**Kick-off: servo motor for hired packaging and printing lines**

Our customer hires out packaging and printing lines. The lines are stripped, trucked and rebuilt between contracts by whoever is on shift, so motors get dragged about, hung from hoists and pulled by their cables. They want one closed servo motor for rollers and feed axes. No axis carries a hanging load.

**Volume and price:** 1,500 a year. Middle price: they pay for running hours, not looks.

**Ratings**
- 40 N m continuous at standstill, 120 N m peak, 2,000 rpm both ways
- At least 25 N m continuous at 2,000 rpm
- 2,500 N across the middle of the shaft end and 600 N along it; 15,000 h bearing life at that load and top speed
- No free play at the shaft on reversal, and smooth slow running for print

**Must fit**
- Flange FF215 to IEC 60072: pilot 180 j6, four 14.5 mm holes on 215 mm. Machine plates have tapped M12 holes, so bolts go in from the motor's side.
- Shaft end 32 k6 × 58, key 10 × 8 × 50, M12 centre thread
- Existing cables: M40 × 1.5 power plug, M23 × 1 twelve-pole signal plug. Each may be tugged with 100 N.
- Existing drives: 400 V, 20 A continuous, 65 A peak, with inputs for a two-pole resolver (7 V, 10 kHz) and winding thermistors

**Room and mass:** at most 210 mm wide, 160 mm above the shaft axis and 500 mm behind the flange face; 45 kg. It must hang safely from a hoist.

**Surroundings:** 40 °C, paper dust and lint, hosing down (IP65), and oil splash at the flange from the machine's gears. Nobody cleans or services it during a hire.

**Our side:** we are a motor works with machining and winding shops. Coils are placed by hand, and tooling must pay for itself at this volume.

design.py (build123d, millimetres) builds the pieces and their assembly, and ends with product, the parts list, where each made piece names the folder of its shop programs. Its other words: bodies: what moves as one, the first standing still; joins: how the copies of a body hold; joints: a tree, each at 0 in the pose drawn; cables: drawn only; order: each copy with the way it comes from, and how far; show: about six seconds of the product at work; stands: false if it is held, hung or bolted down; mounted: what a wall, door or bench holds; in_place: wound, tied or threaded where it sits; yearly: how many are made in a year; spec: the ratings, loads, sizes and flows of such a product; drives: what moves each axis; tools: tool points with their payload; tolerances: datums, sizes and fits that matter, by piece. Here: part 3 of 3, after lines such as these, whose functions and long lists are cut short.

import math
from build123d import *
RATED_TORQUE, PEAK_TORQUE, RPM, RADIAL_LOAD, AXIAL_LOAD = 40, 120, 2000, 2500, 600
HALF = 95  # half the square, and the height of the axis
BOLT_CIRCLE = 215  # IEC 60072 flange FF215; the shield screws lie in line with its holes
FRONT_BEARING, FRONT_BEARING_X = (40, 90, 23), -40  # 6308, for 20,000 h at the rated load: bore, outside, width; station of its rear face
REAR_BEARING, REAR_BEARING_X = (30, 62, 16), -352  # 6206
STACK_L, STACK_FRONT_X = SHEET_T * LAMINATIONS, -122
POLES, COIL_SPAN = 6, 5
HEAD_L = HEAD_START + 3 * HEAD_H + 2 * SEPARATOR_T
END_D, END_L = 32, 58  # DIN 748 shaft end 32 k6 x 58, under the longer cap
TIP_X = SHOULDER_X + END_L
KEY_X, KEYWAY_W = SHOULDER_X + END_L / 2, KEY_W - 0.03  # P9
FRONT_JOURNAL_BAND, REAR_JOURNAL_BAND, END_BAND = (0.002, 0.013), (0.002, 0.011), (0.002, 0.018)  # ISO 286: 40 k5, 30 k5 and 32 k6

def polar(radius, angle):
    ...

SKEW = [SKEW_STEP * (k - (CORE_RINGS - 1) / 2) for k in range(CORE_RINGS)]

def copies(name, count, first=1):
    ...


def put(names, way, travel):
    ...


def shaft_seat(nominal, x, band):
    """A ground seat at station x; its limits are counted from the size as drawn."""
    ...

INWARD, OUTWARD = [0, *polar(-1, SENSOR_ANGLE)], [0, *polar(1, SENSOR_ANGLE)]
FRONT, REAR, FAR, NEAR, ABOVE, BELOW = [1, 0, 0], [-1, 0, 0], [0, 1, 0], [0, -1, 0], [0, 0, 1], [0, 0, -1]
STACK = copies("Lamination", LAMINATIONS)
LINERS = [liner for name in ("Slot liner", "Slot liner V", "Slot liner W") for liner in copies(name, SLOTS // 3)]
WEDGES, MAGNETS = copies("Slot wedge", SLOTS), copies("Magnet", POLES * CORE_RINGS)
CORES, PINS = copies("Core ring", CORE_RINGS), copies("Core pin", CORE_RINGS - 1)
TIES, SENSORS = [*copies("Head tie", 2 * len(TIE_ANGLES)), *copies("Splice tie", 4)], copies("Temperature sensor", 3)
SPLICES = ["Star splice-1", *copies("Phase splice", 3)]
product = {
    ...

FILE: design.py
    "order": [
        {"group": "stator", "steps": [
            {"put": [STACK[0]]},
            *[put(sheet, REAR, 1) for sheet in STACK[1:]],
            put(LINERS, FRONT, STACK_L + HEAD_L),
            {"put": ["Winding U-1"], "in_place": "wound"},  # the coils are wound on a former and drawn in through the slot mouths
            put("Phase separator-1", FRONT, 20), put("Phase separator-2", REAR, 20),
            {"put": ["Winding V-1"], "in_place": "wound"},
            put("Phase separator-3", FRONT, 20), put("Phase separator-4", REAR, 20),
            {"put": ["Winding W-1"], "in_place": "wound"},
            put(WEDGES, FRONT, STACK_L + 50),
            put(SENSORS, INWARD, 25),
            put(SPLICES, REAR, 20),  # crimped with their leads on the bench
            {"put": TIES, "in_place": "tied"},
        ]},
        {"group": "rotor", "steps": [
            {"put": ["Shaft-1"]},
            {"group": "core", "steps": [{"put": [CORES[0]]}, *[put(part, FRONT, 15) for pair in zip(PINS, CORES[1:]) for part in pair]]},
            *[put(ring, REAR, 300) for ring in ("Balance ring-1", "@core", "Balance ring-2")],
            *[put(magnet, [0, *polar(1, SKEW[k // POLES] + k % POLES * 360 / POLES)], 20) for k, magnet in enumerate(MAGNETS)],
            {"put": ["Bandage-1"], "in_place": "wound"},  # the rotor is then balanced, and magnetised in a six-pole head, north and south by turns
            put(["Rear bearing inner-1", "Rear bearing outer-1"], REAR, 70),
            {"group": "front end", "steps": [
                {"put": ["Front shield-1"]},
                put(["Front bearing inner-1", "Front bearing outer-1"], REAR, 80),
                put("Bearing retainer-1", REAR, 60),
                put(copies("Retainer screw", 4), REAR, 70),
                put("Shield O-ring-1", REAR, 15),
            ]},
            put("@front end", FRONT, 180),
            put("Shim ring-1", FRONT, 105),
            put("Shaft circlip-1", FRONT, 105),
            put("Shaft seal-1", FRONT, 95),
        ]},
        {"group": "rear end", "steps": [{"put": ["Rear shield-1"]}, put("Shield O-ring-2", FRONT, 30), put("Wave spring-1", FRONT, 30), put("Sensor sleeve-1", FRONT, 30)]},
        {"put": ["Housing-1"]},
        put("@stator", REAR, 275),  # into the housing at 160 C, with the leads trailing behind the coil head
        put("Lead grommet-1", ABOVE, 20),  # over the leads, which are passed up their slot from the open rear end
        put("@rear end", REAR, 75),
        put("Lifting eye-2", REAR, 20),
        put(copies("Spring washer", 4, 5), REAR, 20),
        put([*copies("Rear screw", 3), "Eye screw-1"], REAR, 40),
        # Against the magnets' pull a press holds the shaft at both ends: by its centre thread, and by a bar on its tail that slides in the resolver's bore
        put("@rotor", FRONT, 330),
        put("Lifting eye-1", ABOVE, 40),
        put(copies("Spring washer", 4), FRONT, 70),
        put(copies("Front screw", 4), FRONT, 105),
        put(["Resolver stator-1", "Resolver rotor-1"], REAR, 45),
        put("Resolver nut-1", REAR, 20),
        put(copies("Resolver clamp", 3), REAR, 30),
        put(copies("Clamp screw", 3), REAR, 35),
        put("Feedback O-ring-1", ABOVE, 45),
        put(["Feedback socket body-1", "Feedback socket nose-1", "Feedback socket insert-1"], ABOVE, 45),
        put(copies("Feedback screw", 2), ABOVE, 45),
        put("Socket strap-1", ABOVE, 45),
        put(copies("Strap screw", 2), ABOVE, 45),
        put("Cover gasket-1", REAR, 50),
        put("Rear cover-1", REAR, 50),
        put(copies("Cover screw", 4), REAR, 20),
        put("Earth lug-1", ABOVE, 10),
        put("Earth washer-1", ABOVE, 10),
        put("Earth screw-1", ABOVE, 20),
        put("Box gasket-1", ABOVE, 10),
        put("Power box-1", ABOVE, 20),  # the four leads are passed out through the socket's hole
        put(copies("Toothed washer", 4), ABOVE, 60),
        put(copies("Box screw", 4), ABOVE, 60),
        put("Power O-ring-1", FRONT, 10),
        # The contacts are crimped on outside the box and clicked into the insert; the leads' spare length goes in ahead of the socket
        put(["Power socket base-1", "Power socket barrel-1", "Power socket insert-1", *copies("Power contact", 4)], FRONT, 20),
        put(copies("Socket screw", 4), FRONT, 50),  # a bit 300 long reaches the lower two from in front of the flange
        put("Rating plate-1", NEAR, 10),
        put("Key-1", BELOW, 15),
        put("Shaft cap-1", FRONT, 90),
    ],
    "show": [{"move": {"shaft": 90}, "seconds": 0.7}, {"move": {"shaft": 180}, "seconds": 0.7}, {"move": {"shaft": 1260}, "seconds": 2.8}, {"move": {"shaft": 720}, "seconds": 1.8}],
    "tolerances": {"Shaft": {"features": [shaft_seat(FRONT_BEARING[0], FRONT_BEARING_X + FRONT_BEARING[2] / 2, FRONT_JOURNAL_BAND),
                                          shaft_seat(REAR_BEARING[0], REAR_BEARING_X + REAR_BEARING[2] / 2, REAR_JOURNAL_BAND),
                                          shaft_seat(END_D, KEY_X, END_BAND)]}},
    "stands": False,
    "mounted": ["Front shield-1"],
    "spec": {
        "grams": 38000,
        "volts": 400,
        "ip": 65,
        "mates": [["Front shield-1", f"PCD {BOLT_CIRCLE}"], ["Shaft-1", "M12"]],
        "loads": [{"on": "Shaft-1", "newtons": RADIAL_LOAD, "way": BELOW, "at": [KEY_X, 0, HALF]},
                  {"on": "Shaft-1", "newtons": AXIAL_LOAD, "way": REAR, "at": [TIP_X, 0, HALF]},
                  {"joint": "shaft", "newton_metres": PEAK_TORQUE}],
    },
}
